Hi, we need an unmanned crop spraying helicopter for contractors who treat steep vineyards and single infested trees, where a tractor can't go and a manned aircraft costs too much. I expect to sell about 20 a year. Keep the build cost under 30,000 euros each, engine included.

It has to carry 24 litres of liquid, spray it at 3 bar over a strip at least 2.3 m wide, and empty itself in under ten minutes. I'd like 65 kg at take-off with everything full. It lifts off from farm tracks, so nothing may reach wider than 3.5 m while it runs. Between jobs it rides in a van: with whatever sticks out taken off, the rest must fit in 2.6 m long, 1.0 m wide and 1.0 m high. The crews already carry kerosene, so it burns that, filled from cans with the 21 mm spout of ISO 9158.

It works outdoors in drizzle, dust and its own spray mist, and should handle the same full or empty. Allow for twice the hover load in gusts and pull-ups. If the engine quits, the pilot must still be able to bring it down under control. He must also be able to kill the engine from his transmitter, even when the flight computer has hung. How you build it and who makes the parts is up to you.

**Design reasoning**

**What the load asks of the machine**

1. *Mass.* 65 kg less 24 kg of liquid and 4 kg of kerosene leaves a dry budget of 37 kg. My estimate of the finished machine is 42 kg, so I size the structure for 70 kg. With two rotors on masts leaning 12°, twice the hover load is 2 × 70 × 9.81 / 2 / cos 12° = 702 N a hub.

2. *Power.* Two overlapping 2.8 m discs with hubs 330 mm apart sweep 7.1 m². Ideal hover power is 687^1.5 / √(2 × 1.225 × 7.1) = 4.3 kW, or about 7.2 kW at an assumed 60 % efficiency.

**Lifting 70 kg inside 3.5 m**

3. *Intermeshing rotors.* Two two-blade rotors turn in opposite directions, a quarter turn apart, so their torques cancel in yaw. The masts' lean leaves 7,200 / 99.5 × sin 12° = 15 Nm that lifts the nose.
   - Two separate discs side by side within 3.5 m would be 1.75 m each. Their 4.8 m² needs 5.2 kW ideal, or 8.7 kW real, which leaves almost nothing in hand of the 9.0 kW in item 6.
   - One rotor with a 0.5 m tail rotor behind it has 2.6 − 0.75 − 0.05 − 0.5 = 1.3 m for its radius, to fit the van. Its 5.3 m² needs 5.0 kW ideal, or 8.3 kW real, and the tail rotor takes its share on top.

4. *Masts leaning out 12°.* A blade's line rises 330 × tan 12° = 70 mm by the time it crosses the other hub. The lean costs 2 % of the lift. It also brings the outer tips down to about 0.58 m above the ground.

5. *Blades.* Full chord, 115 mm, starts at 633 mm radius; only a slim oval neck passes over the other head. At 950 rpm the mean lift coefficient is about 0.3 in hover and 0.6 at 702 N.

**Keeping the rotors in step**

6. *Engine.* A bought turboshaft burns kerosene and gives 10.6 kW, 14.2 Nm at 7,125 rpm, for 3.5 kg. A 22 to 55 tooth belt and 16 to 48 tooth bevels make 7.5 to 1. The masts get 14.2 × 7.5 × 0.93 = 99 Nm together at peak; I rate them at 90 Nm, which is 9.0 kW at 950 rpm.

7. *One cross shaft drives both masts.* Belt, clutch and freewheel all lie ahead of the split, so none of them can put the rotors out of step. In autorotation the input shaft overruns the pulley. The freewheel carries 50 Nm against 14.2 × 2.5 = 36 Nm, the clutch 25 Nm against 14.2 Nm.

8. *Gears and bearings.* The gears are case-hardened 16MnCr5, with peelable shims to set the mesh. Each mast has a pair of 7005 angular-contact bearings at its foot, which take the lift, and a 6903 at the top of its tower.

**Holding 9 kN of blade**

9. *Blade pull.* A blade of about 1.1 kg with its centre 0.8 m out pulls 1.1 × 0.8 × 99.5² ≈ 9 kN. A through spindle sets the two blades against each other, so the hub is spared this pull.

10. *Grip and bolt.* A 10 mm shoulder screw holds each blade, with 9,000 / (2 × 78.5) = 57 MPa in shear. The grip's ears are 5.5 mm thick. The shoulder ends 1 mm short in the far one, which bears on it with 4,500 / (4.5 × 10) = 100 MPa. The M8 screw at the spindle's end takes 9,000 / 36.6 = 246 MPa.

11. *Hub bolt.* A 6 mm shank crosses the 17 mm mast. At worst the hub's walls bear on it at their inner edges: 50 Nm over 17 mm is 2.9 kN a side, which with 351 N of lift gives 105 MPa in shear.

12. *Pitch control.* Three servos a mast move the swashplate. I estimate a peak of 300 N a rod, still to be tested. A servo gives 6.8 / 0.020 = 340 N at stall and 110 N at its rated torque, so that peak may only be brief.

**Carrying liquid without shifting the balance**

13. *Two side tanks centred on the masts.* Emptying them hardly moves the centre of gravity fore and aft. A single tank in the nose would. A brass weight in the tail trims the rest.

14. *Boom.* Eight nozzles, 375 mm apart, span 2.63 m. The 25 × 1.5 mm tubes carry the liquid themselves, which saves a hose. At 0.4 L/min each they take 3.2 L/min; the pump gives 4, and a 3 bar regulator spills the rest back to the suction side.

**Metal and wood for the money**

15. Carbon would be lighter, but blades of it need moulds and hand lay-up for twenty sets a year, and its sheet costs far more than aluminium. The cost aim decides for laser-cut aluminium and routed spruce. The price is mass.

**How the pieces are made**

- Side plates, nose tray, deck, carrier plates: laser-cut aluminium. The side plates are 3 mm 7075, with windows to save mass.
- Hubs, grips, swashplate rings: 7075, turned, milled or both. Masts, shafts and spindles: 42CrMo4, turned.
- Gear case: milled 6061, on a laser-cut sump plate with reamed dowel holes. One dowel sits in a hole and one in a slot, so their spacing needs no close tolerance.
- Spray tanks, fuel tank, canopy: rotomoulded HDPE, 3 mm wall. Threads are turned separately and welded on, because moulded ones would be too coarse to seal.
- Landing bows: 22 × 5 mm 6061 tube, bent to 120 mm radius.
- Fin, tailplane, roof, electronics box: printed PA12, with no tooling.
- Bought: engine, clutch, freewheel, belt, bearings, servos, pump, valves, nozzles, electronics and batteries.

**Cables and hoses**

- Two 7.4 V packs feed the servos through isolating diodes, so one can fail. A separate 11.1 V pack serves engine and pump.
- Each servo pack has its own isolating switch under the nose tray, in reach behind the canopy's lower edge. Without it the servos would stay live until the electronics box was opened and the packs unplugged. It carries 50 A against 6 × 8 = 48 A with all six servos stalled on one pack. Both switches must be on for flight, or there is no spare pack.
- The stop command runs from the receiver straight to the engine controller, past the flight computer.
- Servo leads leave the nose through membrane grommets and hang clear of the side plates on clip posts.
- Suction hose is 13 mm bore, pressure hose 10 mm. A tap ahead of the strainer lets it be cleaned with full tanks.

**Order of assembly**

1. Join side plates, cross members and keels round the engine.
2. Clamp on the landing gear, then the exhaust.
3. Build the cross shaft on the sump, close the case, and lower in both masts a quarter turn apart. Bolt the gearbox into the frame, then fit pulley and belt.
4. Add servos, swashplates, heads and links.
5. Fit nose, fuel system, tail and avionics.
6. Fit pump, carrier, booms and tanks.
7. Fit canopy and blades.

For service, the engine slides in slots to tension the belt, and the gearbox has a sight glass and a magnetic drain plug. For the van, each blade comes off with one bolt, and each boom unscrews once its stay is free. The boom's thread has no seal ring, so it needs fresh sealant when it goes back.

**Check against the brief**

- 24 litres: met at 70 kg, 12 in each tank.
- 65 kg at take-off: missed. It is about 70 kg full; at 65 kg it carries 65 − 42 − 4 = 19 litres. Question to the buyer: is 70 kg allowed, or are 19 litres enough? Meeting both means taking 5 kg out of the dry machine, at a cost not yet worked out.
- Strip of 2.3 m: met, 2.63 m between outer nozzles.
- Under ten minutes: met by the rated flow, 24 / 3.2 = 7.5 minutes.
- 3 bar: set by the regulator; pressure at the outermost nozzle to be tested.
- 3.5 m wide when running: met, 3.12 m with the rotors on their teeter stops.
- Van: met in length and height, 2.32 m and 0.9 m with blades and booms off. The width, about 0.8 m so far, is to be checked again with the new mast spacing.
- Kerosene and 21 mm spout: met, the filler's bore is 27 mm.
- Drizzle, dust and mist: to be tested. The power board sits in a lidded box and most bearings are sealed, but the thrust bearings in the grips are open and need greasing.
- Same handling full or empty: to be tested. I estimate the centre of gravity stays within 12 mm of the masts. The 15 Nm of item 3 acts like another 15 / 687 = 22 mm, so the tail weight must be worked out again, and the teeter that hovering takes checked against the 5° stops.
- Twice the hover load: to be tested, blade fatigue included. Items 10 and 11 give only steady bolt stresses, with the torque shared evenly; the spindle's bending and the head's fatigue must be worked out before release. The engine can't hold this load: that would take 7.2 × 2^1.5 = 20 kW. Only short gusts and pull-ups are covered.
- Landing without engine: freewheel fitted, to be tested in flight.
- Engine stop from the transmitter: provided by its own wire, to be tested.
- 30,000 euros: not costed. The whole parts list, engine included, has to be priced before release. Aluminium plate, spruce, rotomoulding and bought drive parts serve the cost aim.

Weak spots, and what must change:

- Blade clearance is tight. With both rotors on their teeter stops I estimate 10 mm at 14° of collective and 2.6 mm in the worst mix of full servo travels, for rigid blades. Servo limits must be set and tested before flight. Real blades bend, so the masts must also stand further apart, by an amount to be worked out from that bending, and the blades' slim necks must grow by as much to keep the wide chord off the other head. The gearbox gets wider and heavier and pushes the tanks out, so of the 0.38 m that the 3.5 m limit leaves, the van's 1.0 m allows only about 0.2 m.
- At a teeter stop an outer tip can drop to about 0.46 m, so nobody may stand near running rotors. The arming switch holds the engine off during work on the ground; once it is on, the pilot must keep the stop command on at his transmitter until everyone is at a safe distance, still to be worked out.
- There is no rotor brake, and the servos stay live until both their switches are off. The input shaft needs a brake worked from the transmitter and locked out in flight.

Open points, not yet in the model below:

- No release without the new mast spacing, the blade necks and the brake, or before the safe distance is set. These changes add to the 42 kg, so 70 kg full and 19 litres at 65 kg hold only if as much is saved elsewhere. The new spacing also adds to the widths of 3.12 m and 0.8 m, and the longer necks raise the lift coefficients in item 5.
- Release also waits for the new tail weight and teeter check, the sums on the spindle's bending and the head's fatigue, the priced parts list, and the buyer's answer on 70 kg.

design.py (build123d, millimetres) builds the pieces and their assembly, and ends with product, the parts list, where each made piece names the folder of its shop programs. Its other words: bodies: what moves as one, the first standing still; joins: how the copies of a body hold; joints: a tree, each at 0 in the pose drawn; stops: copies that meet at the end of a range; loops: pins that close a linkage; couples: gears, screws, belts and cables; cables: drawn only; order: each copy with the way it comes from, and how far; show: about six seconds of the product at work; bends: pressed aside as the other moves; carries: the load of its use; yearly: how many are made in a year; spec: the ratings, loads, sizes and flows of such a product; drives: what moves each axis; tools: tool points with their payload; balances: it walks, flies, swims or balances. Part 1 of 4:

FILE: design.py
"""Unmanned spraying helicopter with two intermeshing rotors. The nose points to -y; left and right are as seen from the front."""
import math
from contextlib import contextmanager
from functools import cache

from build123d import *


# ---- Rotors. Heights named _H run up a mast from the axis of the cross shaft.
ROTOR_R, MAST_TILT, MAST_FOOT_X, GEAR_Z = 1400, 12, 99, 520
HUB_H, SWASH_H, SERVO_H, HUB_LOW_H, COLLAR_H, HUB_BOLT_H, MAST_TOP_H = 317, 169, 90, 248, 253, 274, 296
AZIMUTH = {-1: -30, 1: 120}  # a quarter turn apart
COLLECTIVE, PRECONE, TEETER = 6, 2, 5
FULL_KG, LOAD_FACTOR = 70, 2  # with full tanks and fuel; pull-ups, turns and gusts double the lift of a hover
HUB_LIFT = round(LOAD_FACTOR * FULL_KG * 9.81 / 2 / math.cos(math.radians(MAST_TILT)))
MAST_D, JOURNAL_D, WHEEL_BORE = 17, 25, 22
HUB_HALF, HUB_FLAT, DAMPER_D, DAMPER_W = 22, 18, 27, 8
SPINDLE_D, SPINDLE_WAIST, GRIP_R, SPINDLE_END, GRIP_PLAY = 15, 18, 27, 69, 0.3
TEETER_BOLT_D, TEETER_JOURNAL, TEETER_BUSH_D, SPINDLE_FLAT, TEETER_STACK = 8, 12, 14, 7, 20.5
GRIP_D, GRIP_L, FORK_D, FORK_DEPTH, FORK_GAP, FORK_FLAT, BLADE_BOLT_Z, BLADE_BOLT_D = 38, 104, 46, 30, 30, 20.5, 86, 10
HORN_R, HORN_SEAT, HORN_SCREWS = 45, 18, (11.5, 20.5)
HORN_DROP = 26  # degrees under the chord: at full pitch the horn is level with the hub, out of the other rotor's way
SHOULDER_L, WASHER_T = 40, {5: 1, 6: 1.6, 8: 1.6}  # teeter bolt and blade bolt: the shoulder is 1 shorter than what they clamp
HUB_BOLT_D, HUB_BOLT_L, HUB_BOLT_FLAT = 6, 25, 13  # its plain shoulder carries the rotor's torque into both walls of the hub
CHORD, THICKNESS, ROOT_W, ROOT_T, CHEEK_T = 115, 0.12, 44, 18, 2  # NACA 0012
ROOT_X, CHEEK_X, OVAL_X, NECK_X, FULL_X = -20, 140, 185, 300, 520  # only the slim oval neck passes over the other head
TIP_X, ROOT_BORE, ROOT_RIVETS, RIVET_HOLE = ROTOR_R - GRIP_R - BLADE_BOLT_Z, 14, [(30 * k, 0) for k in (1, 2, 3, 4)], 6.1
WEIGHT_X, WEIGHT_Y, WEIGHT_TOP, WEIGHT_L, WEIGHT_W, WEIGHT_T = [620 + 185 * k for k in range(4)], 16, 1.8, 165, 12, 6
WEIGHT_SCREWS, WEIGHT_SCREW_Z, TAPE_EDGE = (-55, 55), 5, 5

# ---- Controls
SERVO_AZIMUTHS, SERVO_R, SERVO_ARM = (230, 350, 110), 32, 20
SERVO_LUG, SERVO_HOLES = 26, [(x, y) for x in (-5, 5) for y in (-14, 34)]  # standard servo case, holes 48 x 10
PLATE_H, PLATE_T, POST_ANGLE = (73, 121), 6, 68
SWASH_R, LINK_R, LINK_RISE, BALL_HALF = SERVO_R + SERVO_ARM, 40, 14, 6
GUIDE_ANGLE, GUIDE_R, GUIDE_SCREWS = 40, 56, (-5, 5)
DRIVE_X, DRIVE_Y, ELBOW_H = 40, 14, 240
ROD_END_L, ROD_IN = 22, 10  # M4 rod ends: centre to shank end, and the thread that is engaged
KEEPER_R, KEEPER_ANGLE = 32, 20

# ---- Transmission
BEVEL = dict(module=2.25, face=14, shafts=90 + MAST_TILT)
PINION, WHEEL = dict(teeth=16, mate=48, shift=0.3, **BEVEL), dict(teeth=48, mate=16, shift=-0.3, **BEVEL)
MITRE, BACKLASH = dict(teeth=20, mate=20, shift=0, module=2.75, face=11, shafts=90), 0.12
CASE_X, CASE_Y, CASE_TOP, SUMP_TOP, SUMP_T, GASKET_T, GASKET_GAP, GASKET_RIM = 90, 48, 39, -34, 6, 2, 1.6, 2
DRUM_X, DRUM_D, DRUM_BORE, DRUM_LOW, DRUM_STEP, LID_PCD, TOWER_PCD = 104, 136, 116, -18, -11, 126, 58
LID_H, PAIR_H, TOWER_H, TOWER_TOP_H, TOWER_D = 24, 25, 51, 127, 36
SUMP_SCREWS = [(x, y) for x in (-78, -39, 39, 78) for y in (-42, 42)] + [(-84, 0), (84, 0), (0, -42)]
SUMP_DOWELS = [(-58, -42), (58, 42)]
DOWEL_D, DOWEL_SLOT, CASE_DOWEL_DEPTH, PEDESTAL_DOWEL_DEPTH = 5, (6, 5.02), 6, 8  # the slot's length and width
SHIM_T = 0.5  # laminated shims, peeled at assembly: one behind each bevel gear sets its mesh, and one nips each pair of mast bearings
PEDESTAL_X, PEDESTAL_T, PEDESTAL_SCREWS, PEDESTAL_DOWELS, PINION_BACK, PINION_TOE = 31, 12, (-15, 15), (-6.5, 6.5), 58 - SHIM_T, 39
MITRE_TOE, MITRE_BACK, WHEEL_FACE, WHEEL_BACK = 18.5, PEDESTAL_X - SHIM_T, 8, PAIR_H - SHIM_T
CARTRIDGE_D, CARTRIDGE_END, BELT_Y, PULLEY_W, BELT_W = 60, 190, 200, 24, 20
CARTRIDGE_FLOAT = 0.2  # room ahead of the rear bearing's outer ring: the warm cartridge grows more than its shaft
CARTRIDGE_SCREWS = [(x, z) for x in (-29, 29) for z in (-22, 22)]
BELT_PITCH, SMALL_TEETH, LARGE_TEETH, BELT_CENTRES, PULLEY_PCD = 8, 22, 55, 118.5, 36  # belt 560-8M
SMALL_D, LARGE_D = (n * BELT_PITCH / math.pi - 1.4 for n in (SMALL_TEETH, LARGE_TEETH))
PULLEY_HUB_END, CIRCLIP_Z, CIRCLIP_T, CIRCLIP_D, CIRCLIP_GROOVE = PULLEY_W + 8, PULLEY_W + 2, 1.75, 49.5, 1.85  # circlip DIN 472 47 x 1.75 in the large pulley
ENGINE_Z, ENGINE_FACE, ENGINE_PCD, ENGINE_FOOT_Y = GEAR_Z - BELT_CENTRES, 150, 70, -70
ENGINE_END, BELT_TAKE_UP = BELT_Y + PULLEY_W + 2.3, 1.5  # the clutch drum floats 0.3; the engine slides down to tension the belt
EXHAUST_Y, EXHAUST_D, EXHAUST_TOP, EXHAUST_LEG, EXHAUST_KNEE = 75, 60, 336, 70, 50
SENSOR_X, DRAIN_AT, SIGHT_AT, PINION_BORE, MITRE_BORE = 25, (68, -22), (-20, -CASE_Y, -12), 12, 17
MITRE_KEY, PINION_KEY, WHEEL_KEY, FREEWHEEL_KEY, CLUTCH_KEY = 24.5, 51, 17, 5, -21  # where each key lies along its shaft
# Key seats: shaft diameter, width, length, middle, side. The square-ended keys bear on their whole length, with 120 MPa at most
MITRE_SEATS = [(MITRE_BORE, 5, 17, MITRE_KEY, side) for side in (1, -1)]
CROSS_SEATS = MITRE_SEATS + [(PINION_BORE, 4, 22, s * PINION_KEY, 1) for s in (-1, 1)]
INPUT_SEATS = MITRE_SEATS + [(20, 6, 20, BELT_Y + FREEWHEEL_KEY, 1)]
MAST_SEATS = [(WHEEL_BORE, 6, 20, WHEEL_KEY, 1), (20, 4, 14, 3.5, -1)]  # the second takes the tab of the lock washer MB4

# ---- Frame
FRAME_X, FRAME_T, BAR, RAIL_X = 100, 3, 16, 70
GEARBOX_Y, TRAY_Z, DECK_Z = 86, GEAR_Z + SUMP_TOP - SUMP_T, 610
TRAY_BARS, DECK_BARS = (-112, -332), (110, 265)
CROSS_MEMBERS = [(y, TRAY_Z - BAR / 2) for y in (-GEARBOX_Y, GEARBOX_Y, *TRAY_BARS)] + [(ENGINE_FOOT_Y, 332)]
DECK_MEMBERS = [(y, DECK_Z - BAR / 2) for y in DECK_BARS]
BOW_Y, KEEL_Z, KEEL_H, KEEL_SCREWS = (-130, 135), 337, 34, (-9, 9)
MOUNT_T, MOUNT_SCREWS = 10, (-35, 35)
STIFFENER_T, STIFFENER_STEP, STIFFENER_TOP, STIFFENER_SCREW = 18, 374, 400, (BOW_Y[0], 389)
BOW_Z, BOW_D, BOW_WALL, SKID_WALL, BOW_FLAT, BOW_R, BOW_ANGLE = 289, 22, 5, 2, 80, 120, 56
SKID_Z, SKID_FRONT, SKID_REAR, SKID_TIP, SKID_ANGLE, TEE_SEAT, TEE_PIN = 16.6, -260, 380, 45, 15, 15, 34
RAIL_FRONT, RAIL_REAR, RAIL_H, SADDLE_SCREWS, SADDLE_H = -330, 162, 20, (-18, 18), KEEL_Z - KEEL_H / 2 - BOW_Z
SHIELD_SCREWS, SUMP_EARS = [(x, SADDLE_SCREWS[1]) for x in (-RAIL_X, RAIL_X)], [(x, y) for x in (-RAIL_X, RAIL_X) for y in (-GEARBOX_Y, GEARBOX_Y)]
TAIL_Z, TAIL_D, TAIL_FROM, TAIL_TO, TAIL_CLAMPS, CLAMP_SCREWS = 560, 40, 290, 1470, (305, 430), (-18, 0)
ANTENNA_Y, FIN_BOLT_Y, TAILPLANE_Y, TAILPLANE_Z, TAILPLANE_SPAN = 900, 1430, 1470, 594, 200
TRIM_L, CABLE_TIES = 79, (570, 750)
FIN = [(420, 1530, 1572), (470, 1478, 1570), (530, 1436, 1568), (590, 1436, 1568), (635, 1482, 1570), (672, 1542, 1572)]  # z, leading edge, trailing edge
ROOF_Z, ROOF_Y, ROOF_POSTS = 728, 235, [(x, y) for x in (-45, 45) for y in (165, 305)]
PILOT_SCREWS, RADIO_Y, RADIO_SCREWS = [(x, y) for x in (-35, 35) for y in (-40, 40)], 365, (-42, 42)

# ---- Nose. Canopy rows: y, top, half width of the hood, flank (x, z), widest (x, z), bottom
CANOPY = [(-752, 508, 7, (12, 502), (16, 494), 485), (-722, 541, 13, (23, 520), (35, 495), 472), (-670, 592, 19, (34, 550), (54, 500), 466),
          (-600, 642, 27, (47, 582), (75, 513), 464), (-520, 679, 35, (60, 612), (97, 532), 463), (-425, 710, 44, (76, 643), (117, 558), 463),
          (-330, 730, 54, (92, 665), (131, 584), 465), (-235, 746, 62, (104, 681), (137, 600), 468), (-135, 762, 64, (102, 694), (135, 606), 470),
          (-45, 775, 58, (92, 702), (128, 610), 470)]
CANOPY_WALL, SCOOP_AT, SCOOP_SIZE = 3, (112, -503, 517), (60, 26)
CANOPY_EDGE = [(-57, 800), (-57, 763), (-122, 745, 20), (-150, 680, 20), (-212, 655, 20), (-232, 621, 3), (-426, 570, 7), (-430, 486, 25), (-480, 455), (-480, 430), (0, 430), (0, 800)]
VENTS = [(-458, 23, -502, 19), (-528, 17, -573, 14), (-594, 11, -636, 6)]  # y and half width of the upper and lower edge
EYE = [(-492, 540, 3.2), (-600, 528, 60), (-716, 496, 3.2), (-600, 490, 60), (-535, 496, 8)]
BELLY, CROWN = [(30, -630, 20), (56, -570, 30), (90, -440, 8), (90, -400)], [(46, -240, 30), (58, -30)]  # half outlines of the openings below and above
CHIN_Y, CANOPY_POST, POST_L = -655, (-242, 642), 12
FUEL_Y, FUEL_SIZE, FUEL_EDGE, FUEL_NECK, FUEL_STRAPS = -209, (194, 210, 146), 30, 7, (-148, -270)
FUEL_BACK, STOP_Z, STOP_T, STOP_SCREW, STOP_SCREWS = FUEL_Y + FUEL_SIZE[1] / 2, 531, 2, 13, (-12, 12)
LOOM_POST, LOOM_POST_L, LOOM_LEAN, LOOM_D, CLIP_EYE = (-130, 524), 35, 16, 6.6, (10, 0, 4.5)
TRAY_T, BOARD_Y, BOARD_SIZE, BOARD_HOLES = 4, -392, (130, 84), [(x, y) for x in (-60, 60) for y in (-37, 37)]
BATTERY_Y, ECU_AT, FUEL_PUMP_AT, FUEL_VALVE_AT, TRAP_AT, UNIT_SCREWS = -495, (68, -236), (-62, -296), (10, -296), (-62, -240), (-24, 24)
UNIT_H, UNIT_FLANGE, PAD_T, SLOT_AT, RECEIVER_Z = 58, 4.5, 2, (77, BOARD_Y), TRAY_Z + TRAY_T + 90
SERVO_ROWS, SWITCH_ROWS, LEAD_ROW = (-14, 0, 14), (-7, 7), 23  # where the leads pass the grommets in the tray's slots
PACK_SWITCHES, PACK_SWITCH_W = [(-31, BOARD_Y), (31, BOARD_Y)], 36  # under the tray, behind the canopy's lower edge
SOCKETS = {"main battery": (0, -34), "left battery": (-40, -34), "right battery": (40, -34), "engine": (-8, -6), "pump": (8, 4), "valve": (-8, 4), "arming": (-24, 6), "pilot": (0, 35),
           **{f"{side} servo {k}": (x, y) for side, x in (("left", -57), ("right", 57)) for k, y in enumerate(SERVO_ROWS, 1)},
           **{f"{side} switch {k}": (x, y) for side, x in (("left", -40), ("right", 40)) for k, y in enumerate(SWITCH_ROWS, 1)}}  # on the power board
BOX_X, BOX_Y, BOX_WALL, BOX_H, LID_SKIRT, LID_TOP, BOX_SCREWS = 89, 45, 2, 26, 18, 56, [(-74, -39), (74, 39)]  # heights from the tray's top
PACK_LEAD_Z, TRAY_GROMMET = 506, (88, -309)
BOARD_Z, BOARD_T, PLUG_PITCH, FUEL_LINE_Z, SWITCH_AT = TRAY_Z + 10, 1.6, 3.96, TRAY_Z - 48, (72, 220)

# ---- Spray kit. Tank rows: y, inner side, outer side, bottom, top
TANK_X, TANK_Z, TANK_LEAN, TANK_WALL, TANK_FLAT = 288, 443, 4, 3, -108
TANK = [(0, -114, 121, -105, 106), (70, -114, 120, -105, 105), (125, -113, 116, -103, 101), (160, -109, 109, -98, 93), (184, -102, 95, -86, 79), (196, -93, 76, -68, 60), (201, -82, 48, -44, 34)]
TANK_INNER = [(0, -1), (0.5, -0.96), (0.87, -0.78), (0.99, -0.42), (1, 0), (0.99, 0.45), (0.87, 0.82), (0.5, 0.97), (0, 1)]  # outward from the mould's parting, and upward
TANK_OUTER = [(0.44, 0.9), (0.73, 0.58), (0.92, 0.12), (1, -0.4), (0.9, -0.78), (0.52, -0.96), (0, -1)]
FILLER_X, FILLER_D, FILLER_TOP, FILLER_PITCH, CAP_D, CAP_FLUTES, VENT_D = -27, 132, 138, 4, 150, 36, 1.5
PORT_D, PORT_PITCH, PORT_CAP_D, PORT_L, FILLER_L = 38, 2, 48, 15, 24
FUEL_NECKS, FUEL_FILLER_L = [(-25, PORT_D, 20), (25, 44, 32)], 83  # the fuel tank's pickup and filler: y, outside, opening
BEAD_D, BEAD_H, CAP_GASKET_T, CAP_SQUEEZE, PORT_CAP_FLUTES = 120, 1.2, 3, 1, 18
PORTS = [((17, -148, -124), (0, 0, -1)), ((-45, 191, -106), (0, 1, -1))]  # mouth and direction
RETURN_AT, TANK_BOLTS = (-70, TANK[-1][0], -16), [(y, z) for y in (-86, 86) for z in (-45, 45)]
BRACKET_Y, BRACKET_T, BRACKET_H, BRACKET_BOLT_X, OUTRIGGER_T, OUTRIGGER_SCREWS = 105, 2.5, 120, -172, 12, (428, 486)
BOOM_Y, BOOM_Z, BOOM_D, BOOM_WALL, BOOM_END, SLEEVE_END = -300, 240, 25, 1.5, 1350, 290
NOZZLE_PITCH, NOZZLE_EAR, NOZZLE_DROP, NOZZLE_INLET, JAW_Y, TONGUE_Y = 375, 19, 24, 4.5, 11, 7
BLOCK_X, BLOCK_W, NOZZLE_X = NOZZLE_PITCH / 2, 36, [NOZZLE_PITCH * (k + 1.5) for k in range(3)]
CARRIER_T, CARRIER_TOP, CARRIER_LOW, CARRIER_POSTS = 3, BOW_Z - RAIL_H, 208, (BOOM_Y - 20, BOOM_Y + 24)
FEED_W, FEED_H, FEED_PORT, STEM_HEAD, STEM_THREAD = 32, 46, 29, 16, 17
STEM_TOP, SEAL_SEAT, SEAL_DEPTH = CARRIER_TOP - BOOM_Z + STEM_THREAD + 0.5, 21.2, 1.55  # O-rings 16 x 2 on both faces of the upper carrier plate
STEM_BORE, LEAD_IN_L, LEAD_IN_ANGLE = 16, 2, 20  # the lead-in for the stem's O-ring is that of ISO 3601-2
G14, G14_PITCH = 13.16, 1.337  # G1/4 pipe thread
SLEEVE_THREAD, SLEEVE_PITCH, SLEEVE_REACH = 20, 1.5, 13.5
PUMP_AT, PUMP_SCREWS, PUMP_PLATE_SCREWS = (26, -127, 243), [(x, y) for x in (-24, 24) for y in (-105, -50)], (-235, -172)
SUCTION_TEE, SUCTION_RUN, TAP_ALONG, BYPASS_ALONG = (-180, 148, 296), [(-180, 104, 296), (-152, *PUMP_AT[1:])], 46, 118
STAY_D, STAY_UP_LEG, STAY_EAR, STAY_LUG, LUG_T = 8, 100, 22, 15, 3

COARSE = {3: 0.5, 4: 0.7, 5: 0.8, 6: 1.0, 8: 1.25, 10: 1.5}
BEARINGS = {"6902": (15, 28, 7), "6903": (17, 30, 7), "6003": (17, 35, 10), "6004": (20, 42, 12), "6204": (20, 47, 14), "6809": (45, 58, 7), "7005": (25, 47, 12)}
KEYS = {3: (1.8, 1.4), 4: (2.5, 1.8), 5: (3, 2.3), 6: (3.5, 2.8)}  # DIN 6885: depth in the shaft and in the hub
X, Y, Z, CUT = Vector(1, 0, 0), Vector(0, 1, 0), Vector(0, 0, 1), Mode.SUBTRACT


# ---- Places that follow from the sizes
def sin(a):
    return math.sin(math.radians(a))


def cos(a):
    return math.cos(math.radians(a))


def polar(r, a, z=0):
    return Vector(r * cos(a), r * sin(a), z)


def circle_of(pcd, count, start=0, z=0):
    return [polar(pcd / 2, start + 360 * k / count, z) for k in range(count)]


def frame(at, z, x=None):
    return Location(Plane(Vector(at), x_dir=x, z_dir=z))


def point(place, *at):
    return (place * Pos(*at)).position


def way(place, along):
    return point(place, along) - place.position


SIDES = {-1: "left", 1: "right"}
GEARBOX = Pos(0, 0, GEAR_Z)
MAST_SEAT = {s: Pos(s * MAST_FOOT_X, 0, 0) * Rot(0, s * MAST_TILT, 0) for s in SIDES}
CASE_SEATS, PEDESTAL_SEATS = [(x, y, SUMP_TOP + GASKET_GAP) for x, y in SUMP_DOWELS], [(x, SUMP_TOP, PEDESTAL_T / 2) for x in PEDESTAL_DOWELS]
HALF_TURN = {s: Rot(0, 0, 90 - 90 * s) for s in SIDES}
TANK_SEAT = Pos(TANK_X, 0, TANK_Z) * Rot(0, TANK_LEAN, 0)
PORT_FEET = [(Vector(mouth) - Vector(along).normalized() * PORT_L, Vector(along)) for mouth, along in PORTS]
BYPASS = frame((0, 20, -21), polar(1, 160))  # the regulator's tail, in the spray valve
SUCTION_WAY = Vector(SUCTION_RUN[1]) - Vector(SUCTION_RUN[0])
SUCTION = frame(SUCTION_RUN[0], SUCTION_WAY, Z.cross(SUCTION_WAY))  # z runs along the hose, x points inboard
SHUT_OFF, BYPASS_TEE = SUCTION * Pos(0, 0, TAP_ALONG), SUCTION * Pos(0, 0, BYPASS_ALONG) * Rot(0, 0, -20)
CANOPY_POSTS = [frame((s * (FRAME_X + FRAME_T), *CANOPY_POST), s * X) for s in SIDES] + [frame((0, CHIN_Y, TRAY_Z), -Z)]
FORK = Pos(0, 0, BLADE_BOLT_Z) * Rot(-PRECONE, 0, 0)  # in the grip, whose z is the span and whose y is up
HORN_SEATS = (-HORN_DROP, HORN_DROP - 180)  # one for each hand of rotor
HORN_BALL = Vector(0, HORN_R * cos(COLLECTIVE - HORN_DROP), HUB_H + HORN_R * sin(COLLECTIVE - HORN_DROP))
ROD_GAP = ROD_END_L - ROD_IN
PUSHROD_L = SWASH_H - SERVO_H - 2 * ROD_GAP
PITCH_ROD_L = round((HORN_BALL - Vector(0, LINK_R, SWASH_H + LINK_RISE)).length - 2 * ROD_GAP)
DRIVE_ARM_L, DRIVE_LINK_L = math.hypot(DRIVE_X, COLLAR_H - ELBOW_H), ELBOW_H - SWASH_H - LINK_RISE - ROD_END_L
KNEE = Vector(BOW_FLAT + BOW_R * sin(BOW_ANGLE), 0, BOW_Z - BOW_R * (1 - cos(BOW_ANGLE)))
LEG = Vector(cos(BOW_ANGLE), 0, -sin(BOW_ANGLE))
LEG_L = (KNEE.Z - SKID_Z) / sin(BOW_ANGLE) - TEE_SEAT
FOOT = KNEE + LEG * (LEG_L + TEE_SEAT)


def handed(v, s):
    return Vector(s * v.X, v.Y, v.Z)


LOOM_CLIP = {s: frame((s * (FRAME_X + FRAME_T + LOOM_POST_L), *LOOM_POST), s * X, (0, cos(LOOM_LEAN), -sin(LOOM_LEAN))) for s in SIDES}


def loom_line(s):
    """Corners of the middle line of one side's three servo leads, from under the tray to above their clip."""
    eye, along = point(LOOM_CLIP[s], *CLIP_EYE), Vector(0, sin(LOOM_LEAN), cos(LOOM_LEAN))
    return [Vector(s * SLOT_AT[0], -330, 400), Vector(s * 80, -240, 400), eye - along * 36, eye + along * 36]


def stay_ends(s):
    """The clamp on the rear leg, its ears toward the boom, and the two balls of the stay."""
    outer = Vector(s * NOZZLE_X[1], BOOM_Y + JAW_Y + STAY_LUG, BOOM_Z - NOZZLE_EAR - STAY_LUG + LUG_T + BALL_HALF)
    centre, up = handed(FOOT - LEG * STAY_UP_LEG, s) + Y * BOW_Y[1], -s * handed(LEG, s)
    clamp = frame(centre, up, (outer - centre) - up * (outer - centre).dot(up))
    return clamp, point(clamp, STAY_EAR, 8 + BALL_HALF, 0), outer


STAY_L = round((stay_ends(1)[2] - stay_ends(1)[1]).length - 2 * ROD_END_L - 1)


# ---- Features, for use inside BuildPart
def rounded(corners):
    """A face through corners (u, v) or (u, v, radius)."""
    spots, runs = [Vector(c[0], c[1]) for c in corners], []
    for k, (c, p) in enumerate(zip(corners, spots)):
        a, b = (spots[k - 1] - p).normalized(), (spots[(k + 1) % len(spots)] - p).normalized()
        half, r = a.get_angle(b) / 2, c[2] if len(c) > 2 else 0
        runs.append([p + a * r * cos(half) / sin(half), p + (a + b).normalized() * (r / sin(half) - r), p + b * r * cos(half) / sin(half)] if r else [p])
    edges = [Edge.make_three_point_arc(*r) for r in runs if len(r) > 1]
    edges += [Edge.make_line(a[-1], b[0]) for a, b in zip(runs, runs[1:] + runs[:1]) if (a[-1] - b[0]).length > 1e-6]
    face = Face(Wire(edges))
    return face if face.normal_at().Z > 0 else -face


def oblong(u0, u1, v0, v1, r=0):
    return [(u0, v0, r), (u1, v0, r), (u1, v1, r), (u0, v1, r)]


def both_sides(half):
    return half + [(-c[0], *c[1:]) for c in half[::-1]]


def prism(outline, start, end, plane=Plane.XY, mode=Mode.ADD):
    """Extrudes corners or a sketch, from start to end along the plane's normal."""
    face = rounded(outline) if isinstance(outline, list) else outline
    extrude(plane.offset(start) * face, end - start, dir=plane.z_dir, mode=mode)


def turned(profile, edge=0.4, at=Location(), mode=Mode.ADD):
    """Revolves corners (diameter, z); square outside corners get a lead-in chamfer."""
    spots, corners = [Vector(d / 2, z) for d, z in profile], []
    sense = sum(a.cross(b).Z for a, b in zip(spots, spots[1:] + spots[:1]))
    for k, p in enumerate(spots):
        a, b = spots[k - 1] - p, spots[(k + 1) % len(spots)] - p
        square = edge and p.X and abs(a.dot(b)) < 1e-6 and b.cross(a).Z * sense > 0 and min(a.length, b.length) > 2.4 * edge
        corners += [p + a.normalized() * edge, p + b.normalized() * edge] if square else [p]
    revolve(at * (Plane.XZ * rounded([(p.X, p.Y) for p in corners])), Axis(at.position, way(at, Z)), mode=mode)


def steps(z, *runs):
    """Corners of a stepped shaft or bore that starts at z; each run is (diameter, where it ends)."""
    return [c for (d, end), start in zip(runs, [z] + [r[1] for r in runs]) for c in ((d, start), (d, end))]


def shaft(z, *runs, **how):
    turned([(0, z), *steps(z, *runs), (0, runs[-1][1])], **how)


def ring(bore, outside, start, end, edge=0, **how):
    turned([(bore, start), (outside, start), (outside, end), (bore, end)], edge, **how)


def boss(at, along, d, length, mode=Mode.ADD):
    with Locations(frame(at, along)):
        Cylinder(d / 2, length, align=(Align.CENTER, Align.CENTER, Align.MIN), mode=mode)


def hole(at, along, d, depth):
    boss(at, along, d, depth, CUT)


def holes(spots, d, start, end):
    with Locations(*[(*tuple(p)[:2], (start + end) / 2) for p in spots]):
        Cylinder(d / 2, end - start, mode=CUT)


def tapped(at, along, d, depth, pitch=None):
    """A blind thread, and its tap drill two and a half pitches deeper."""
    pitch = pitch or COARSE[d]
    shaft(0, (d, depth), (round((d - pitch) * 20) / 20, depth + 2.5 * pitch), edge=0, at=frame(at, along), mode=CUT)


def dowel_seats(first, second, along, depth):
    """A reamed hole places the piece on one dowel; a slot that points at it clocks the piece on the other, whatever their distance."""
    (length, width), line = DOWEL_SLOT, Vector(second) - Vector(first)
    hole(first, along, DOWEL_D, depth)
    prism(oblong(-length / 2, length / 2, -width / 2, width / 2, width / 2), 0, depth, Plane(frame(second, along, line)), CUT)


def hexagon(flats, start, end, at=Location(), mode=Mode.ADD):
    prism([tuple(polar(flats / 2 / cos(30), 60 * k))[:2] for k in range(6)], start, end, Plane(at), mode)


def key_seat(d, width, length, z, side=1):
    prism(oblong(-width / 2, width / 2, z - length / 2, z + length / 2, width / 2), side * (d / 2 - KEYS[width][0]), side * d, Plane.YZ, CUT)


def keyway(d, width, start, end):
    prism(oblong(0, d / 2 + KEYS[width][1], -width / 2, width / 2), start, end, mode=CUT)


def neck(mouth, out, d, length, inset):
    """A moulded neck, rounded at its mouth and blended into what is there; inset as for skin."""
    at = frame(mouth, out)
    revolve(at * (Plane.XZ * rounded([(0, -inset), (d / 2 - inset, -inset, 4.5 - inset), (d / 2 - inset, -length), (0, -length)])), Axis(at.position, out))
    fillet(edges(Select.NEW), 2 + inset)


def skin(grid, inset=0, top=None):
    """A smooth solid through rings of points that lie across y; inset moves its surface inward by that much.
    With top, each ring is level at that point, and straight from its last point to its first: a mould can part there."""
    wires = []
    for i, row in enumerate(grid):
        middle, points = sum(row, Vector()) / len(row), []
        for k, p in enumerate(row):
            along = (grid[min(i + 1, len(grid) - 1)][k] - p, p - grid[max(i - 1, 0)][k])
            normal = sum((v.normalized() for v in along if v.length), Vector()).cross((row[(k + 1) % len(row)] - p).normalized() + (p - row[k - 1]).normalized()).normalized()
            normal = normal if normal.dot(p - middle) > 0 else -normal
            if i in (0, len(grid) - 1):
                out, flat = Y * (1 if i else -1), Vector(normal.X, 0, normal.Z)
                normal = out + flat * (1 - normal.dot(out)) / flat.dot(flat)
            points.append(p - normal * inset)
        if top:
            sides = [Edge.make_spline(run, [X * s * (run[0] - run[1]).length, X * -s * (run[-1] - run[-2]).length], parameters=list(range(len(run))), scale=False) for run, s in ((points[:top + 1], -1), (points[top:], 1))]
            wires.append(Wire([*sides, Edge.make_line(points[-1], points[0])]))
        else:
            wires.append(Wire([Edge.make_spline(points, periodic=True, parameters=list(range(len(row) + 1)))]))
    return Solid.make_loft(wires)


def naca(u):
    """Half the thickness of a four-digit section at the fraction u of its chord, for a thickness of 1."""
    return 5 * (0.2969 * math.sqrt(u) - 0.126 * u - 0.3516 * u ** 2 + 0.2843 * u ** 3 - 0.1015 * u ** 4)


FRACTIONS = [0.002, 0.012, 0.04, 0.09, 0.16, 0.25, 0.36, 0.49, 0.64, 0.81, 1]


def wing_section(plane, half):
    """A section that is symmetric about the plane's x, with a narrow land at each edge."""
    top, low = ([plane.from_local_coords((u, side * v)) for u, v in half] for side in (1, -1))
    curves = [Edge.make_spline(p, parameters=list(range(len(half)))) for p in (top, low[::-1])]
    return Wire([curves[0], Edge.make_line(top[-1], low[-1]), curves[1], Edge.make_line(low[0], top[0])])


def aerofoil(plane, lead, trail, thick, tail=0.5):
    return wing_section(plane, [(lead + (trail - lead) * u, thick * naca(u) + tail * u) for u in FRACTIONS])


def pitch_cone(gear):
    """Half angle and length of a bevel gear's pitch cone."""
    angle = math.degrees(math.atan2(sin(gear["shafts"]), gear["mate"] / gear["teeth"] + cos(gear["shafts"])))
    return angle, gear["module"] * gear["teeth"] / 2 / sin(angle)


def tooth_gap(gear):
    """One flank of a 20 degree involute gap at the heel, as (half width, height over the pitch cone): root corner, then three points of its arc."""
    m, r = gear["module"], gear["module"] * gear["teeth"] / 2 / cos(pitch_cone(gear)[0])
    base, root, tip = r * cos(20), r - (1.25 - gear["shift"]) * m, r + (1.1 + gear["shift"]) * m
    involute = lambda radius: math.tan(math.acos(base / radius)) - math.acos(base / radius)
    half = (m * (math.pi / 2 - 2 * gear["shift"] * sin(20) / cos(20)) + BACKLASH) / 2 / r
    low = max(base + 0.15 * m, root + 0.25 * m)
    arc = [(q * math.sin(a := half + involute(q) - involute(r)), q * math.cos(a) - r) for q in (low, (low + tip) / 2, tip)]
    return [(arc[0][0] - 0.1 * (arc[0][1] - root + r), root - r), *arc]


def on_cone(gear, distance, height):
    """(diameter, z) of a point at that distance from the apex; height is in modules at the heel."""
    angle, length = pitch_cone(gear)
    v = (height + gear["shift"]) * gear["module"] * distance / length
    return 2 * (distance * sin(angle) + v * cos(angle)), distance * cos(angle) - v * sin(angle)


def bevel_teeth(gear, first):
    """Cuts the gaps of a straight bevel gear whose apex is the origin; the first lies at that fraction of a pitch."""
    (angle, length), flank = pitch_cone(gear), tooth_gap(gear)
    out, up, wires = Vector(sin(angle), 0, cos(angle)), Vector(cos(angle), 0, -sin(angle)), []
    for distance in (length - gear["face"] - 4, length + 4):
        a, b = ([(out * length + Y * side * u + up * v) * (distance / length) for u, v in flank] for side in (1, -1))
        lines = [(a[1], a[0]), (a[0], b[0]), (b[0], b[1]), (b[3], b[3] + up), (b[3] + up, a[3] + up), (a[3] + up, a[3])]
        wires.append(Wire([Edge.make_three_point_arc(*a[1:]), Edge.make_three_point_arc(*b[1:]), *(Edge.make_line(*ends) for ends in lines)]))
    gap = Solid.make_loft(wires, ruled=True)
    add([Rot(0, 0, 360 * (k + first) / gear["teeth"]) * gap for k in range(gear["teeth"])], mode=CUT)


def belt_grooves(d, teeth):
    with BuildSketch() as grooves:
        with PolarLocations(d / 2 + 0.1, teeth):
            SlotCenterToCenter(2, 5.4)
    prism(grooves.sketch, 0, PULLEY_W, mode=CUT)


# ---- Rotor heads and blades
def root_section(x, edge):
    """The root across the span: ROOT_T thick in the middle, and rounded down toward `edge` at both sides."""
    half = [(ROOT_W / 2 * cos(a) / cos(15), (edge + (ROOT_T - edge) * sin(a)) / 2) for a in range(15, 180, 15)]
    return wing_section(Plane.YZ.offset(x), half)


def blade_sections():
    root = [root_section(x, edge) for x, edge in ((ROOT_X, ROOT_T), (CHEEK_X, ROOT_T), (OVAL_X, 2), (NECK_X, 2))]
    return root + [aerofoil(Plane.YZ.offset(x), CHORD / 4, -CHORD * 3 / 4, CHORD * THICKNESS) for x in (FULL_X, TIP_X)]


def weight_outline(x=0, y=0, play=0):
    return oblong(x - WEIGHT_L / 2 - play, x + WEIGHT_L / 2 + play, y - WEIGHT_W / 2 - play, y + WEIGHT_W / 2 + play, WEIGHT_W / 2 + play)


@cache
def make_blade_right():
    with BuildPart() as p:
        loft([Face(w) for w in blade_sections()], ruled=True)
        holes([(0, 0)], ROOT_BORE, -ROOT_T, ROOT_T)
        holes(ROOT_RIVETS, RIVET_HOLE, -ROOT_T, ROOT_T)
        for x in WEIGHT_X:
            prism(weight_outline(x, WEIGHT_Y, 0.2), -ROOT_T, WEIGHT_TOP, mode=CUT)
            for u in WEIGHT_SCREWS:  # countersunk for ISO 10642 M3
                turned([(0, -5), (3.2, -5), (3.2, -1.75), (9.7, 1.5), (0, 1.5)], 0, Pos(x + u, WEIGHT_Y, WEIGHT_SCREW_Z), CUT)
    return p.part


@cache
def make_blade_left():
    with BuildPart() as p:
        mirror(make_blade_right(), Plane.XZ)
    return p.part


def make_nose_weight():
    # Four of them bring the section's balance to 27 % of the chord, against flutter. Each is bonded and screwed into a pocket of its own, whose end takes its pull
    with BuildPart() as p:
        prism(weight_outline(), 0, WEIGHT_T)
        holes([(x, 0) for x in WEIGHT_SCREWS], 3, 0, WEIGHT_T)
    return p.part


def make_erosion_tape():
    # Wraps the leading edge, and seals the weights' pockets and screws
    with BuildPart() as p:
        for t, mode in ((0.4, Mode.ADD), (0, CUT)):
            extrude(Face(aerofoil(Plane.YZ.offset(FULL_X + 5), CHORD / 4 + t, -CHORD * 3 / 4, CHORD * THICKNESS + 2 * t)), TIP_X - FULL_X - 5, dir=X, mode=mode)
        split(bisect_by=Plane.XZ.offset(-TAPE_EDGE), keep=Keep.BOTTOM)
    return p.part


def make_root_cheek():
    # Bonded and riveted through: the rivets alone bear the blade's pull. The taper eases the bond's end
    half = [(ROOT_X, ROOT_W / 2, 5), (CHEEK_X / 2, ROOT_W / 2, 40), (CHEEK_X, 10, 8)]
    with BuildPart() as p:
        prism(half + [(x, -y, r) for x, y, r in half[::-1]], 0, CHEEK_T)
        holes([(0, 0)], ROOT_BORE, 0, CHEEK_T)
        holes(ROOT_RIVETS, RIVET_HOLE, 0, CHEEK_T)
    return p.part


def make_root_bush():
    # Two butt in the root, so that their flanges, not wood and glue, give its width in the fork and take the bolt's squeeze
    with BuildPart() as p:
        turned(steps(0, (ROOT_BORE - 0.1, ROOT_T / 2 + CHEEK_T + 0.4), (24, FORK_GAP / 2 - 0.03)) + steps(FORK_GAP / 2 - 0.03, (BLADE_BOLT_D, 0)))
    return p.part


GRIP_BLANK = [(GRIP_D, 0), (GRIP_D, 34), (FORK_D, 54), (FORK_D, GRIP_L - 6), (FORK_D - 4, GRIP_L), *steps(GRIP_L, (28.4, 33), (27.98, 25), (24, 7), (27.98, 0))]
HUB_BLANK = [(0, MAST_TOP_H + 2), (MAST_D, MAST_TOP_H + 2), (MAST_D, HUB_LOW_H), (39, HUB_LOW_H), (39, HUB_LOW_H + 10), (28, HUB_LOW_H + 16), (28, HUB_H - 33), (54, HUB_H - 11), (54, HUB_H + 14), (48, HUB_H + 17), (0, HUB_H + 17)]


def blank(profile):
    """A piece as it leaves the lathe."""
    with BuildPart() as p:
        turned(profile)
    return p.part


def make_grip():
    # The fork is wider than the bore that the bearings go in by, so both ears are solid under the bolt
    gap, tip = FORK_GAP / 2, GRIP_L - BLADE_BOLT_Z
    with BuildPart() as p:
        turned(GRIP_BLANK)
        side = Plane(FORK * Location(Plane.YZ))
        prism(both_sides([(gap, -FORK_DEPTH, 5.5), (gap, tip - 2.5), (gap + 3, tip + 2.5)]), -FORK_D, FORK_D, side, CUT)
        for s in (-1, 1):
            prism(oblong(s * FORK_FLAT, s * 40, -FORK_DEPTH - 18, 2 * tip, 6), -FORK_D, FORK_D, side, CUT)
        for angle in HORN_SEATS:
            prism(oblong(HORN_SEAT, 30, -20, 20), 0, 28, Plane(Rot(0, 0, angle)), CUT)
            for z in HORN_SCREWS:
                hole(polar(HORN_SEAT, angle, z), -polar(1, angle), 4, 8)
        hole(point(FORK, 0, -FORK_D, 0), way(FORK, Y), BLADE_BOLT_D, 2 * FORK_D)
    return p.part


def make_pitch_horn():
    # x is the span from the mast, y points to the leading edge; the ball lies at x = 0, under the teeter axis
    with BuildPart() as p:
        prism([(29, HORN_SEAT), (53, HORN_SEAT), (53, HORN_SEAT + 6, 2), (32, HORN_SEAT + 6, 3.5), (BALL_HALF + 10, HORN_R - 3, 6), (BALL_HALF + 10, HORN_R + 5, 3),
               (BALL_HALF, HORN_R + 5, 1), (BALL_HALF, HORN_R - 6, 3), (24, HORN_SEAT + 3.5, 4)], -5, 5)
        for z in HORN_SCREWS:
            hole((GRIP_R + z, HORN_SEAT, 0), Y, 4.3, 6)
        hole((BALL_HALF, HORN_R, 0), X, 4, 12)
    return p.part


def make_spindle():
    # The journals are a sliding fit: each grip slips on by hand and keeps end play, and only its thrust bearing takes the blade's pull
    shoulder = GRIP_R - GRIP_PLAY
    with BuildPart() as p:
        shaft(-SPINDLE_END, (SPINDLE_D - 0.02, -shoulder), (SPINDLE_WAIST, shoulder), (SPINDLE_D - 0.02, SPINDLE_END))
        hole((-SPINDLE_WAIST, 0, 0), X, TEETER_BOLT_D, 2 * SPINDLE_WAIST)
        for s in (-1, 1):
            prism(oblong(s * SPINDLE_FLAT, s * 20, -11.5, 11.5, 5.5), -SPINDLE_WAIST, SPINDLE_WAIST, Plane.XZ, CUT)
            tapped((0, 0, s * SPINDLE_END), -s * Z, 8, 20)
    return p.part


def make_teeter_sleeve():
    # The teeter bolt clamps one to each flat of the spindle; they rock in the hub's bushes, whose flanges centre the rotor
    with BuildPart() as p:
        turned(steps(SPINDLE_FLAT, (TEETER_JOURNAL - 0.03, HUB_FLAT + 1.1), (20, TEETER_STACK)) + steps(TEETER_STACK, (TEETER_BOLT_D, SPINDLE_FLAT)), 0.3)
    return p.part


def make_spindle_washer():
    with BuildPart() as p:
        ring(8.5, 23, 0, 3, 0.3)
    return p.part


def make_thrust_shim():
    with BuildPart() as p:
        ring(23.5, 27.6, 0, 1)
    return p.part


def make_damper():
    with BuildPart() as p:
        ring(SPINDLE_WAIST - 0.4, DAMPER_D, 0, DAMPER_W)
    return p.part


def make_hub():
    # The middle bore stops the spindle at its teeter limit
    stop = round(SPINDLE_WAIST / cos(TEETER) + 2 * (HUB_HALF - DAMPER_W) * sin(TEETER) / cos(TEETER) + 0.05, 1)
    with BuildPart() as p:
        turned(HUB_BLANK)
        flank = [(HUB_FLAT, HUB_LOW_H), (HUB_FLAT, HUB_LOW_H + 16), (14.5, HUB_LOW_H + 20), (14.5, HUB_H - 16, 6), (HUB_FLAT, HUB_H - 10.5), (HUB_FLAT, HUB_H + 10.5), (7, HUB_H + 18)]
        prism(both_sides(flank), -HUB_HALF, HUB_HALF, Plane.YZ, Mode.INTERSECT)
        hole((-HUB_HALF, 0, HUB_H), X, stop, 2 * HUB_HALF)
        for s in (-1, 1):
            hole((s * HUB_HALF, 0, HUB_H), -s * X, DAMPER_D, DAMPER_W)
            prism(oblong(s * HUB_BOLT_FLAT, s * 20, -20, 20), HUB_BOLT_H - 7, HUB_BOLT_H + 7, mode=CUT)
        hole((0, -HUB_FLAT, HUB_H), Y, TEETER_BUSH_D, 2 * HUB_FLAT)
        hole((-20, 0, HUB_BOLT_H), X, HUB_BOLT_D, 40)
        hole((0, HUB_FLAT, COLLAR_H), -Y, 4, HUB_FLAT)
    return p.part


def make_mast():
    # The journal is 0.5 shorter than its two bearings, so that the nut clamps their inner rings
    with BuildPart() as p:
        shaft(-1, (20, 7.5), (18.4, 9.5), (WHEEL_BORE - 0.02, PAIR_H + 0.5), (JOURNAL_D, PAIR_H + 24), (30, PAIR_H + 27), (20, TOWER_TOP_H - 7), (MAST_D, TOWER_TOP_H + 2), (MAST_D - 0.04, MAST_TOP_H))
        for seat in MAST_SEATS:
            key_seat(*seat)
        hole((-MAST_D, 0, HUB_BOLT_H), X, HUB_BOLT_D, 2 * MAST_D)
    return p.part


# ---- Swashplates and their controls
def make_turning_ring():
    with BuildPart() as p:
        with BuildSketch() as star:
            Circle(24)
            for turn in (0, 180):
                add(Rot(0, 0, turn) * rounded(oblong(BALL_HALF, BALL_HALF + 10, 0, LINK_R + 5, 1.5)))
            add(rounded(oblong(0, DRIVE_X + 5, DRIVE_Y - BALL_HALF - 10, DRIVE_Y - BALL_HALF, 1.5)))
            fillet([v for v in star.vertices() if abs(Vector(v).length - 24) < 0.01], 4.5)
        prism(star.sketch, LINK_RISE - 4, LINK_RISE + 4)
        shaft(-8, (45, -5.1), (43.8, -3.5), (45, 3.5), (48, LINK_RISE - 4), edge=0.3)
        shaft(-8, (34.96, 6), (31, LINK_RISE + 4), edge=0, mode=CUT)
        for s in (-1, 1):
            hole((s * BALL_HALF, s * LINK_R, LINK_RISE), s * X, 4, 10)
        hole((DRIVE_X, DRIVE_Y - BALL_HALF, LINK_RISE), -Y, 4, 10)
    return p.part


def make_fixed_ring():
    arm, plain, rim = [(37.5, BALL_HALF, 3.2), (SWASH_R + 5, BALL_HALF, 1.5), (SWASH_R + 5, BALL_HALF + 10, 3)], [(38, BALL_HALF + 10, 8)], [(16, 34, 24), (-10, 36, 18)]
    lug = [(*tuple(point(Rot(0, 0, GUIDE_ANGLE), 44, v, 0))[:2], 3.5) for v in ((BALL_HALF + 10 - 44 * sin(GUIDE_ANGLE)) / cos(GUIDE_ANGLE), 6)]
    with BuildPart() as p:
        prism([(*tuple(point(Rot(0, 0, turn), u, v, 0))[:2], r) for turn in (0, 120, 240) for u, v, r in arm + (plain if turn else lug) + rim], -5.5, 3.5)
        shaft(-5.5, (55, -3.5), (57.98, 3.5), edge=0, mode=CUT)
        holes(circle_of(2 * KEEPER_R, 3, KEEPER_ANGLE), 4, -5.5, 3.5)
        for turn in (0, 120, 240):
            hole(point(Rot(0, 0, turn), SWASH_R, BALL_HALF, 0), polar(1, turn + 90), 4, 10)
        hole(polar(44, GUIDE_ANGLE), -polar(1, GUIDE_ANGLE), 4, 11)
    return p.part


def make_swash_guide():
    # y runs up the mast from the swashplate's middle
    foot = PLATE_H[1] + PLATE_T / 2 - SWASH_H
    with BuildPart() as p:
        prism(both_sides([(11, foot - 3.9, 2), (11, foot + 8, 10), (8, 29, 3)]), 0, 3)
        prism(oblong(-3.6, 3.6, -28, 40, 3.6), 0, 3, mode=CUT)
        holes([(x, foot) for x in GUIDE_SCREWS], 3.4, 0, 3)
    return p.part


def make_guide_roller():
    # Runs in the fork; the swashplate's pin slides through it as the plate tilts
    with BuildPart() as p:
        shaft(-5, (10, -3.3), (7.1, 3.3), (10, 5), edge=0)
        holes([(0, 0)], 4.05, -5, 5)
    return p.part


def make_drive_arm():
    with BuildPart() as p:
        prism(oblong(-6, DRIVE_ARM_L + 6, -6, 6, 6), 0, 6)
        holes([(0, 0), (DRIVE_ARM_L, 0)], 5, 0, 6)
    return p.part


def make_drive_link():
    with BuildPart() as p:
        prism(oblong(-4, 4, -4, 4), 0, DRIVE_LINK_L + 6)
        hole((0, -4, DRIVE_LINK_L), Y, 4, 8)
        tapped((0, 0, 0), Z, 4, 12)
    return p.part


def make_pushrod():
    with BuildPart() as p:
        boss((0, 0, 0), Z, 4, PUSHROD_L)
    return p.part


def make_pitch_rod():
    with BuildPart() as p:
        boss((0, 0, 0), Z, 4, PITCH_ROD_L)
    return p.part


def make_servo_plate():
    arm = [(23, 10, 8), (17, SERVO_LUG, 2.2), (43, SERVO_LUG, 1)]
    plain = [(43, SERVO_LUG + 12, 3), (16, SERVO_LUG + 12, 6)]
    lug = [(*tuple(point(Rot(0, 0, GUIDE_ANGLE), GUIDE_R, y, 0))[:2], 1) for y in (-10, 10)] + plain[1:]
    with BuildPart() as p:
        prism([(*tuple(point(Rot(0, 0, turn), u, v, 0))[:2], r) for turn in (0, 120, 240) for u, v, r in arm + (plain if turn else lug)], 0, PLATE_T)
        holes([(0, 0)], TOWER_D, 0, PLATE_T)
        holes(circle_of(TOWER_PCD, 3, POST_ANGLE), 4.3, 0, PLATE_T)
        for turn in (0, 120, 240):
            for x in (-5, 5):
                tapped(point(Rot(0, 0, turn), SERVO_R + x, SERVO_LUG, PLATE_T / 2), polar(1, turn + 90), 3, 6)
        for y in GUIDE_SCREWS:
            tapped(point(Rot(0, 0, GUIDE_ANGLE), GUIDE_R, y, PLATE_T / 2), -polar(1, GUIDE_ANGLE), 3, 6)
    return p.part


def make_servo_post():
    with BuildPart() as p:
        ring(5, 8, 0, PLATE_H[1] - PLATE_H[0] - PLATE_T)
    return p.part


def make_servo_foot():
    with BuildPart() as p:
        ring(5, 8, 0, PLATE_H[0] - TOWER_H - 5)
    return p.part


# ---- Gearbox and belt drive
def make_tower():
    with BuildPart() as p:
        turned(steps(TOWER_H - 2, (46.96, TOWER_H), (68, TOWER_H + 5), (44, PLATE_H[0]), (TOWER_D - 0.05, TOWER_TOP_H)) + steps(TOWER_TOP_H, (29.98, TOWER_TOP_H - 7), (27, TOWER_H + 8), (39, TOWER_H - 2)))
        holes(circle_of(TOWER_PCD, 6), 4.5, TOWER_H, TOWER_H + 5)
    return p.part


def make_gear_lid():
    with BuildPart() as p:
        spigot = steps(LID_H - 7, (DRUM_BORE - 0.05, LID_H - 5.2), (DRUM_BORE - 3.2, LID_H - 2.5), (DRUM_BORE - 0.05, LID_H), (DRUM_D, LID_H + 4))
        turned([*spigot, (84, LID_H + 4), (68, LID_H + 12), (68, TOWER_H), *steps(TOWER_H, (47, PAIR_H - SHIM_T), (41, LID_H - 2), (106, LID_H - 7))])
        holes(circle_of(LID_PCD, 8, 22.5), 4.5, LID_H, LID_H + 4)
        for at in circle_of(TOWER_PCD, 6, SERVO_AZIMUTHS[0] + POST_ANGLE, TOWER_H):
            tapped(at, -Z, 4, 16)
    return p.part


def make_crown_wheel():
    length, toe = pitch_cone(WHEEL)[1], pitch_cone(WHEEL)[1] - WHEEL["face"]
    heel, tip = on_cone(WHEEL, length, 1), on_cone(WHEEL, toe, 1)
    with BuildPart() as p:
        turned([(WHEEL_BORE, WHEEL_FACE), (tip[0], WHEEL_FACE), tip, heel, (heel[0], 15), (46, 15), (36, 20), (36, 22), (32, WHEEL_BACK), (WHEEL_BORE, WHEEL_BACK)])
        keyway(WHEEL_BORE, 6, WHEEL_FACE, WHEEL_BACK)
        bevel_teeth(WHEEL, 0)
    return p.part


def make_pinion():
    heel, root = (on_cone(PINION, pitch_cone(PINION)[1], height) for height in (1, -1.8))
    with BuildPart() as p:
        turned([(PINION_BORE, PINION_TOE), (heel[0] * PINION_TOE / heel[1], PINION_TOE), heel, root, (22.5, root[1]), (22.5, PINION_BACK), (PINION_BORE, PINION_BACK)])
        keyway(PINION_BORE, 4, PINION_TOE, PINION_BACK)
        bevel_teeth(PINION, 0.5)
    return p.part

def make_mitre_gear():
    # Solid to its back, with two keyways that each lie under a tooth; the rim over them is as deep as the teeth
    heel, reach = on_cone(MITRE, pitch_cone(MITRE)[1], 1), MITRE_BORE / 2 + KEYS[5][1]
    with BuildPart() as p:
        turned([(MITRE_BORE, MITRE_TOE), (heel[0] * MITRE_TOE / heel[1], MITRE_TOE), heel, (heel[0] - 2 * (MITRE_BACK - heel[1]), MITRE_BACK), (MITRE_BORE, MITRE_BACK)])
        prism(oblong(-reach, reach, -2.5, 2.5), MITRE_TOE, MITRE_BACK, mode=CUT)
        bevel_teeth(MITRE, 0.5)
    return p.part


def make_cross_shaft():
    end, seat = MAST_FOOT_X - PINION_TOE - 0.5, MAST_FOOT_X - PINION_BACK - 0.5
    with BuildPart() as p:
        shaft(-end, (PINION_BORE - 0.02, -seat), (17, -PEDESTAL_X), (19.5, MITRE_TOE), (17, seat), (PINION_BORE - 0.02, end), edge=0.3)
        for keyed in CROSS_SEATS:
            key_seat(*keyed)
        for s in (-1, 1):
            tapped((0, 0, s * end), -s * Z, 5, 11)
    return p.part


def make_input_shaft():
    with BuildPart() as p:
        shaft(MITRE_TOE + 0.5, (MITRE_BORE - 0.02, PEDESTAL_X + 0.5), (20, PEDESTAL_X + 12), (23, CARTRIDGE_END - 19), (20, BELT_Y + 25.5))
        for seat in INPUT_SEATS:
            key_seat(*seat)
        tapped((0, 0, MITRE_TOE + 0.5), Z, 5, 11)
        tapped((0, 0, BELT_Y + 25.5), -Z, 5, 11)
    return p.part


def make_end_washer():
    with BuildPart() as p:
        ring(5.5, 23, 0, 2.5)
    return p.part


def make_seal_sleeve():
    with BuildPart() as p:
        ring(20.05, 25, CARTRIDGE_END - 7, BELT_Y - 2, 0.4)
    return p.part


def make_input_cartridge():
    with BuildPart() as p:
        outside = steps(PEDESTAL_X, (CARTRIDGE_D - 0.04, 41), (CARTRIDGE_D - 3.2, 43.7), (CARTRIDGE_D - 0.04, CASE_Y), (84, CASE_Y + 6)) + [(54, CASE_Y + 6), (42, CASE_Y + 20), (42, CARTRIDGE_END - 34), (50, CARTRIDGE_END - 24), (50, CARTRIDGE_END)]
        turned(outside + steps(CARTRIDGE_END, (41.98, CARTRIDGE_END - 19 - CARTRIDGE_FLOAT), (36, PEDESTAL_X + 12), (41.98, PEDESTAL_X)))
        holes(CARTRIDGE_SCREWS, 5.5, CASE_Y, CASE_Y + 6)
    return p.part


def make_pedestal():
    with BuildPart() as p:
        prism(both_sides([(22, SUMP_TOP), (22, 22, 21)]), 0, PEDESTAL_T)
        shaft(0, (34.98, 10), (31, PEDESTAL_T), edge=0, mode=CUT)
        for x in PEDESTAL_SCREWS:
            tapped((x, SUMP_TOP, PEDESTAL_T / 2), Y, 5, 12)
        dowel_seats(*PEDESTAL_SEATS, Y, PEDESTAL_DOWEL_DEPTH)
    return p.part


def gasket_outline(inset):
    return oblong(inset - CASE_X, CASE_X - inset, inset - CASE_Y, CASE_Y - inset, 11)


def make_gear_case():
    # Its rim stands on the sump plate, metal on metal; the gasket lies in a recess
    floor = SUMP_TOP + GASKET_GAP
    with BuildPart() as p:
        with BuildSketch() as plan:
            Rectangle(2 * CASE_X, 2 * CASE_Y)
            with Locations((-DRUM_X, 0), (DRUM_X, 0)):
                Circle(DRUM_D / 2)
            fillet([v for v in plan.vertices() if abs(abs(v.Y) - CASE_Y) < 0.01], 11)
        prism(plan.sketch, DRUM_LOW, CASE_TOP)
        prism(oblong(-125, 125, -DRUM_D, DRUM_D), DRUM_LOW, DRUM_STEP, mode=CUT)
        prism(oblong(-CASE_X, CASE_X, -CASE_Y, CASE_Y, 12), SUMP_TOP, 0)
        prism(gasket_outline(GASKET_RIM), SUMP_TOP, floor, mode=CUT)
        for seat in MAST_SEAT.values():
            prism(oblong(-90, 90, -90, 90), LID_H, 80, Plane(seat), CUT)
            hole(point(seat, 0, 0, -2), way(seat, Z), DRUM_BORE, 30)
            for at in circle_of(LID_PCD, 8, 22.5, LID_H):
                tapped(point(seat, at), way(seat, -Z), 4, 10)
        prism(oblong(-78, 78, -36, 36, 11), floor, 23, mode=CUT)
        prism(oblong(-32, 32, -36, 36, 11), 0, 31, mode=CUT)
        hole((0, CASE_Y, 0), -Y, CARTRIDGE_D, 18)
        for x, z in CARTRIDGE_SCREWS:
            tapped((x, CASE_Y, z), -Y, 5, 7.5)
        for x, y in SUMP_SCREWS:
            tapped((x, y, floor), Z, 4, 10)
        dowel_seats(*CASE_SEATS, Z, CASE_DOWEL_DEPTH)
        hole((0, 0, CASE_TOP), -Z, 8, 10)
        hole((SENSOR_X, -CASE_Y, 0), Y, 8, 14)
        hole(SIGHT_AT, Y, 10, 14)
    return p.part


def under_pedestals(row):
    return [(s * (PEDESTAL_X + PEDESTAL_T / 2), y) for s in SIDES for y in row]


def make_sump_plate():
    ear = [(RAIL_X - 9, -CASE_Y, 7), (RAIL_X - 9, -GEARBOX_Y - 8, 4), (RAIL_X + 9, -GEARBOX_Y - 8, 4), (CASE_X, -CASE_Y, 20)]
    with BuildPart() as p:
        prism(both_sides(ear + [(u, -v, r) for u, v, r in ear[::-1]]), 0, SUMP_T)
        holes(SUMP_SCREWS, 4.5, 0, SUMP_T)
        holes(SUMP_DOWELS + under_pedestals(PEDESTAL_DOWELS), DOWEL_D, 0, SUMP_T)
        holes(under_pedestals(PEDESTAL_SCREWS) + SUMP_EARS, 5.5, 0, SUMP_T)
        holes([DRAIN_AT], 8, 0, SUMP_T)
    return p.part


def make_sump_gasket():
    with BuildPart() as p:
        prism(gasket_outline(GASKET_RIM + 0.2), 0, GASKET_T)
        prism(oblong(-78, 78, -36, 36, 11), 0, GASKET_T, mode=CUT)
        holes(SUMP_SCREWS + SUMP_DOWELS, 5.2, 0, GASKET_T)
    return p.part


def make_large_pulley():
    # The outer rings of freewheel and bearing lie between the lip in front and a circlip behind
    with BuildPart() as p:
        ring(42, LARGE_D, 0, PULLEY_W)
        ring(60, LARGE_D - 16, 5, PULLEY_W, mode=CUT)
        ring(42, 60, -4, PULLEY_HUB_END)
        hole((0, 0, -2), Z, 46.98, PULLEY_HUB_END + 2)
        hole((0, 0, CIRCLIP_Z), Z, CIRCLIP_D, CIRCLIP_GROOVE)
        keyway(47, 3, -4, PULLEY_HUB_END)
        holes(circle_of(91, 6), 22, 0, 5)
        belt_grooves(LARGE_D, LARGE_TEETH)
    return p.part


def make_small_pulley():
    with BuildPart() as p:
        ring(25, SMALL_D, 0, PULLEY_W)
        holes(circle_of(PULLEY_PCD, 4), 4.3, 0, PULLEY_W)
        belt_grooves(SMALL_D, SMALL_TEETH)
    return p.part


def make_pulley_flange():
    with BuildPart() as p:
        ring(25.5, SMALL_D + 9, 0, 2)
        holes(circle_of(PULLEY_PCD, 4), 4.3, 0, 2)
    return p.part


def make_engine_mount():
    with BuildPart() as p:
        prism(oblong(-FRAME_X, FRAME_X, -44, 44), 0, MOUNT_T)
        holes([(0, 0)], 50, 0, MOUNT_T)
        holes(circle_of(ENGINE_PCD, 4, 45), 5.5, 0, MOUNT_T)
        for s in SIDES:
            prism(oblong(s * 40, s * 90, -27, 27, 8), 0, MOUNT_T, mode=CUT)
            for y in MOUNT_SCREWS:
                tapped((s * FRAME_X, y, MOUNT_T / 2), -s * X, 5, 11)
    return p.part


def mitred_pipe(length, start, end):
    ring(EXHAUST_D - 2, EXHAUST_D, -20, length + 20)
    rise = [EXHAUST_D * sin(a) / cos(a) for a in (start, end)]
    prism([(-EXHAUST_D, -rise[0]), (EXHAUST_D, rise[0]), (EXHAUST_D, length + rise[1]), (-EXHAUST_D, length - rise[1])], -EXHAUST_D, EXHAUST_D, Plane.XZ, Mode.INTERSECT)


def make_exhaust_pipe():
    with BuildPart() as p:
        mitred_pipe(EXHAUST_LEG, 0, -22.5)
    return p.part


def make_exhaust_knee():
    with BuildPart() as p:
        mitred_pipe(EXHAUST_KNEE, 22.5, -22.5)
    return p.part
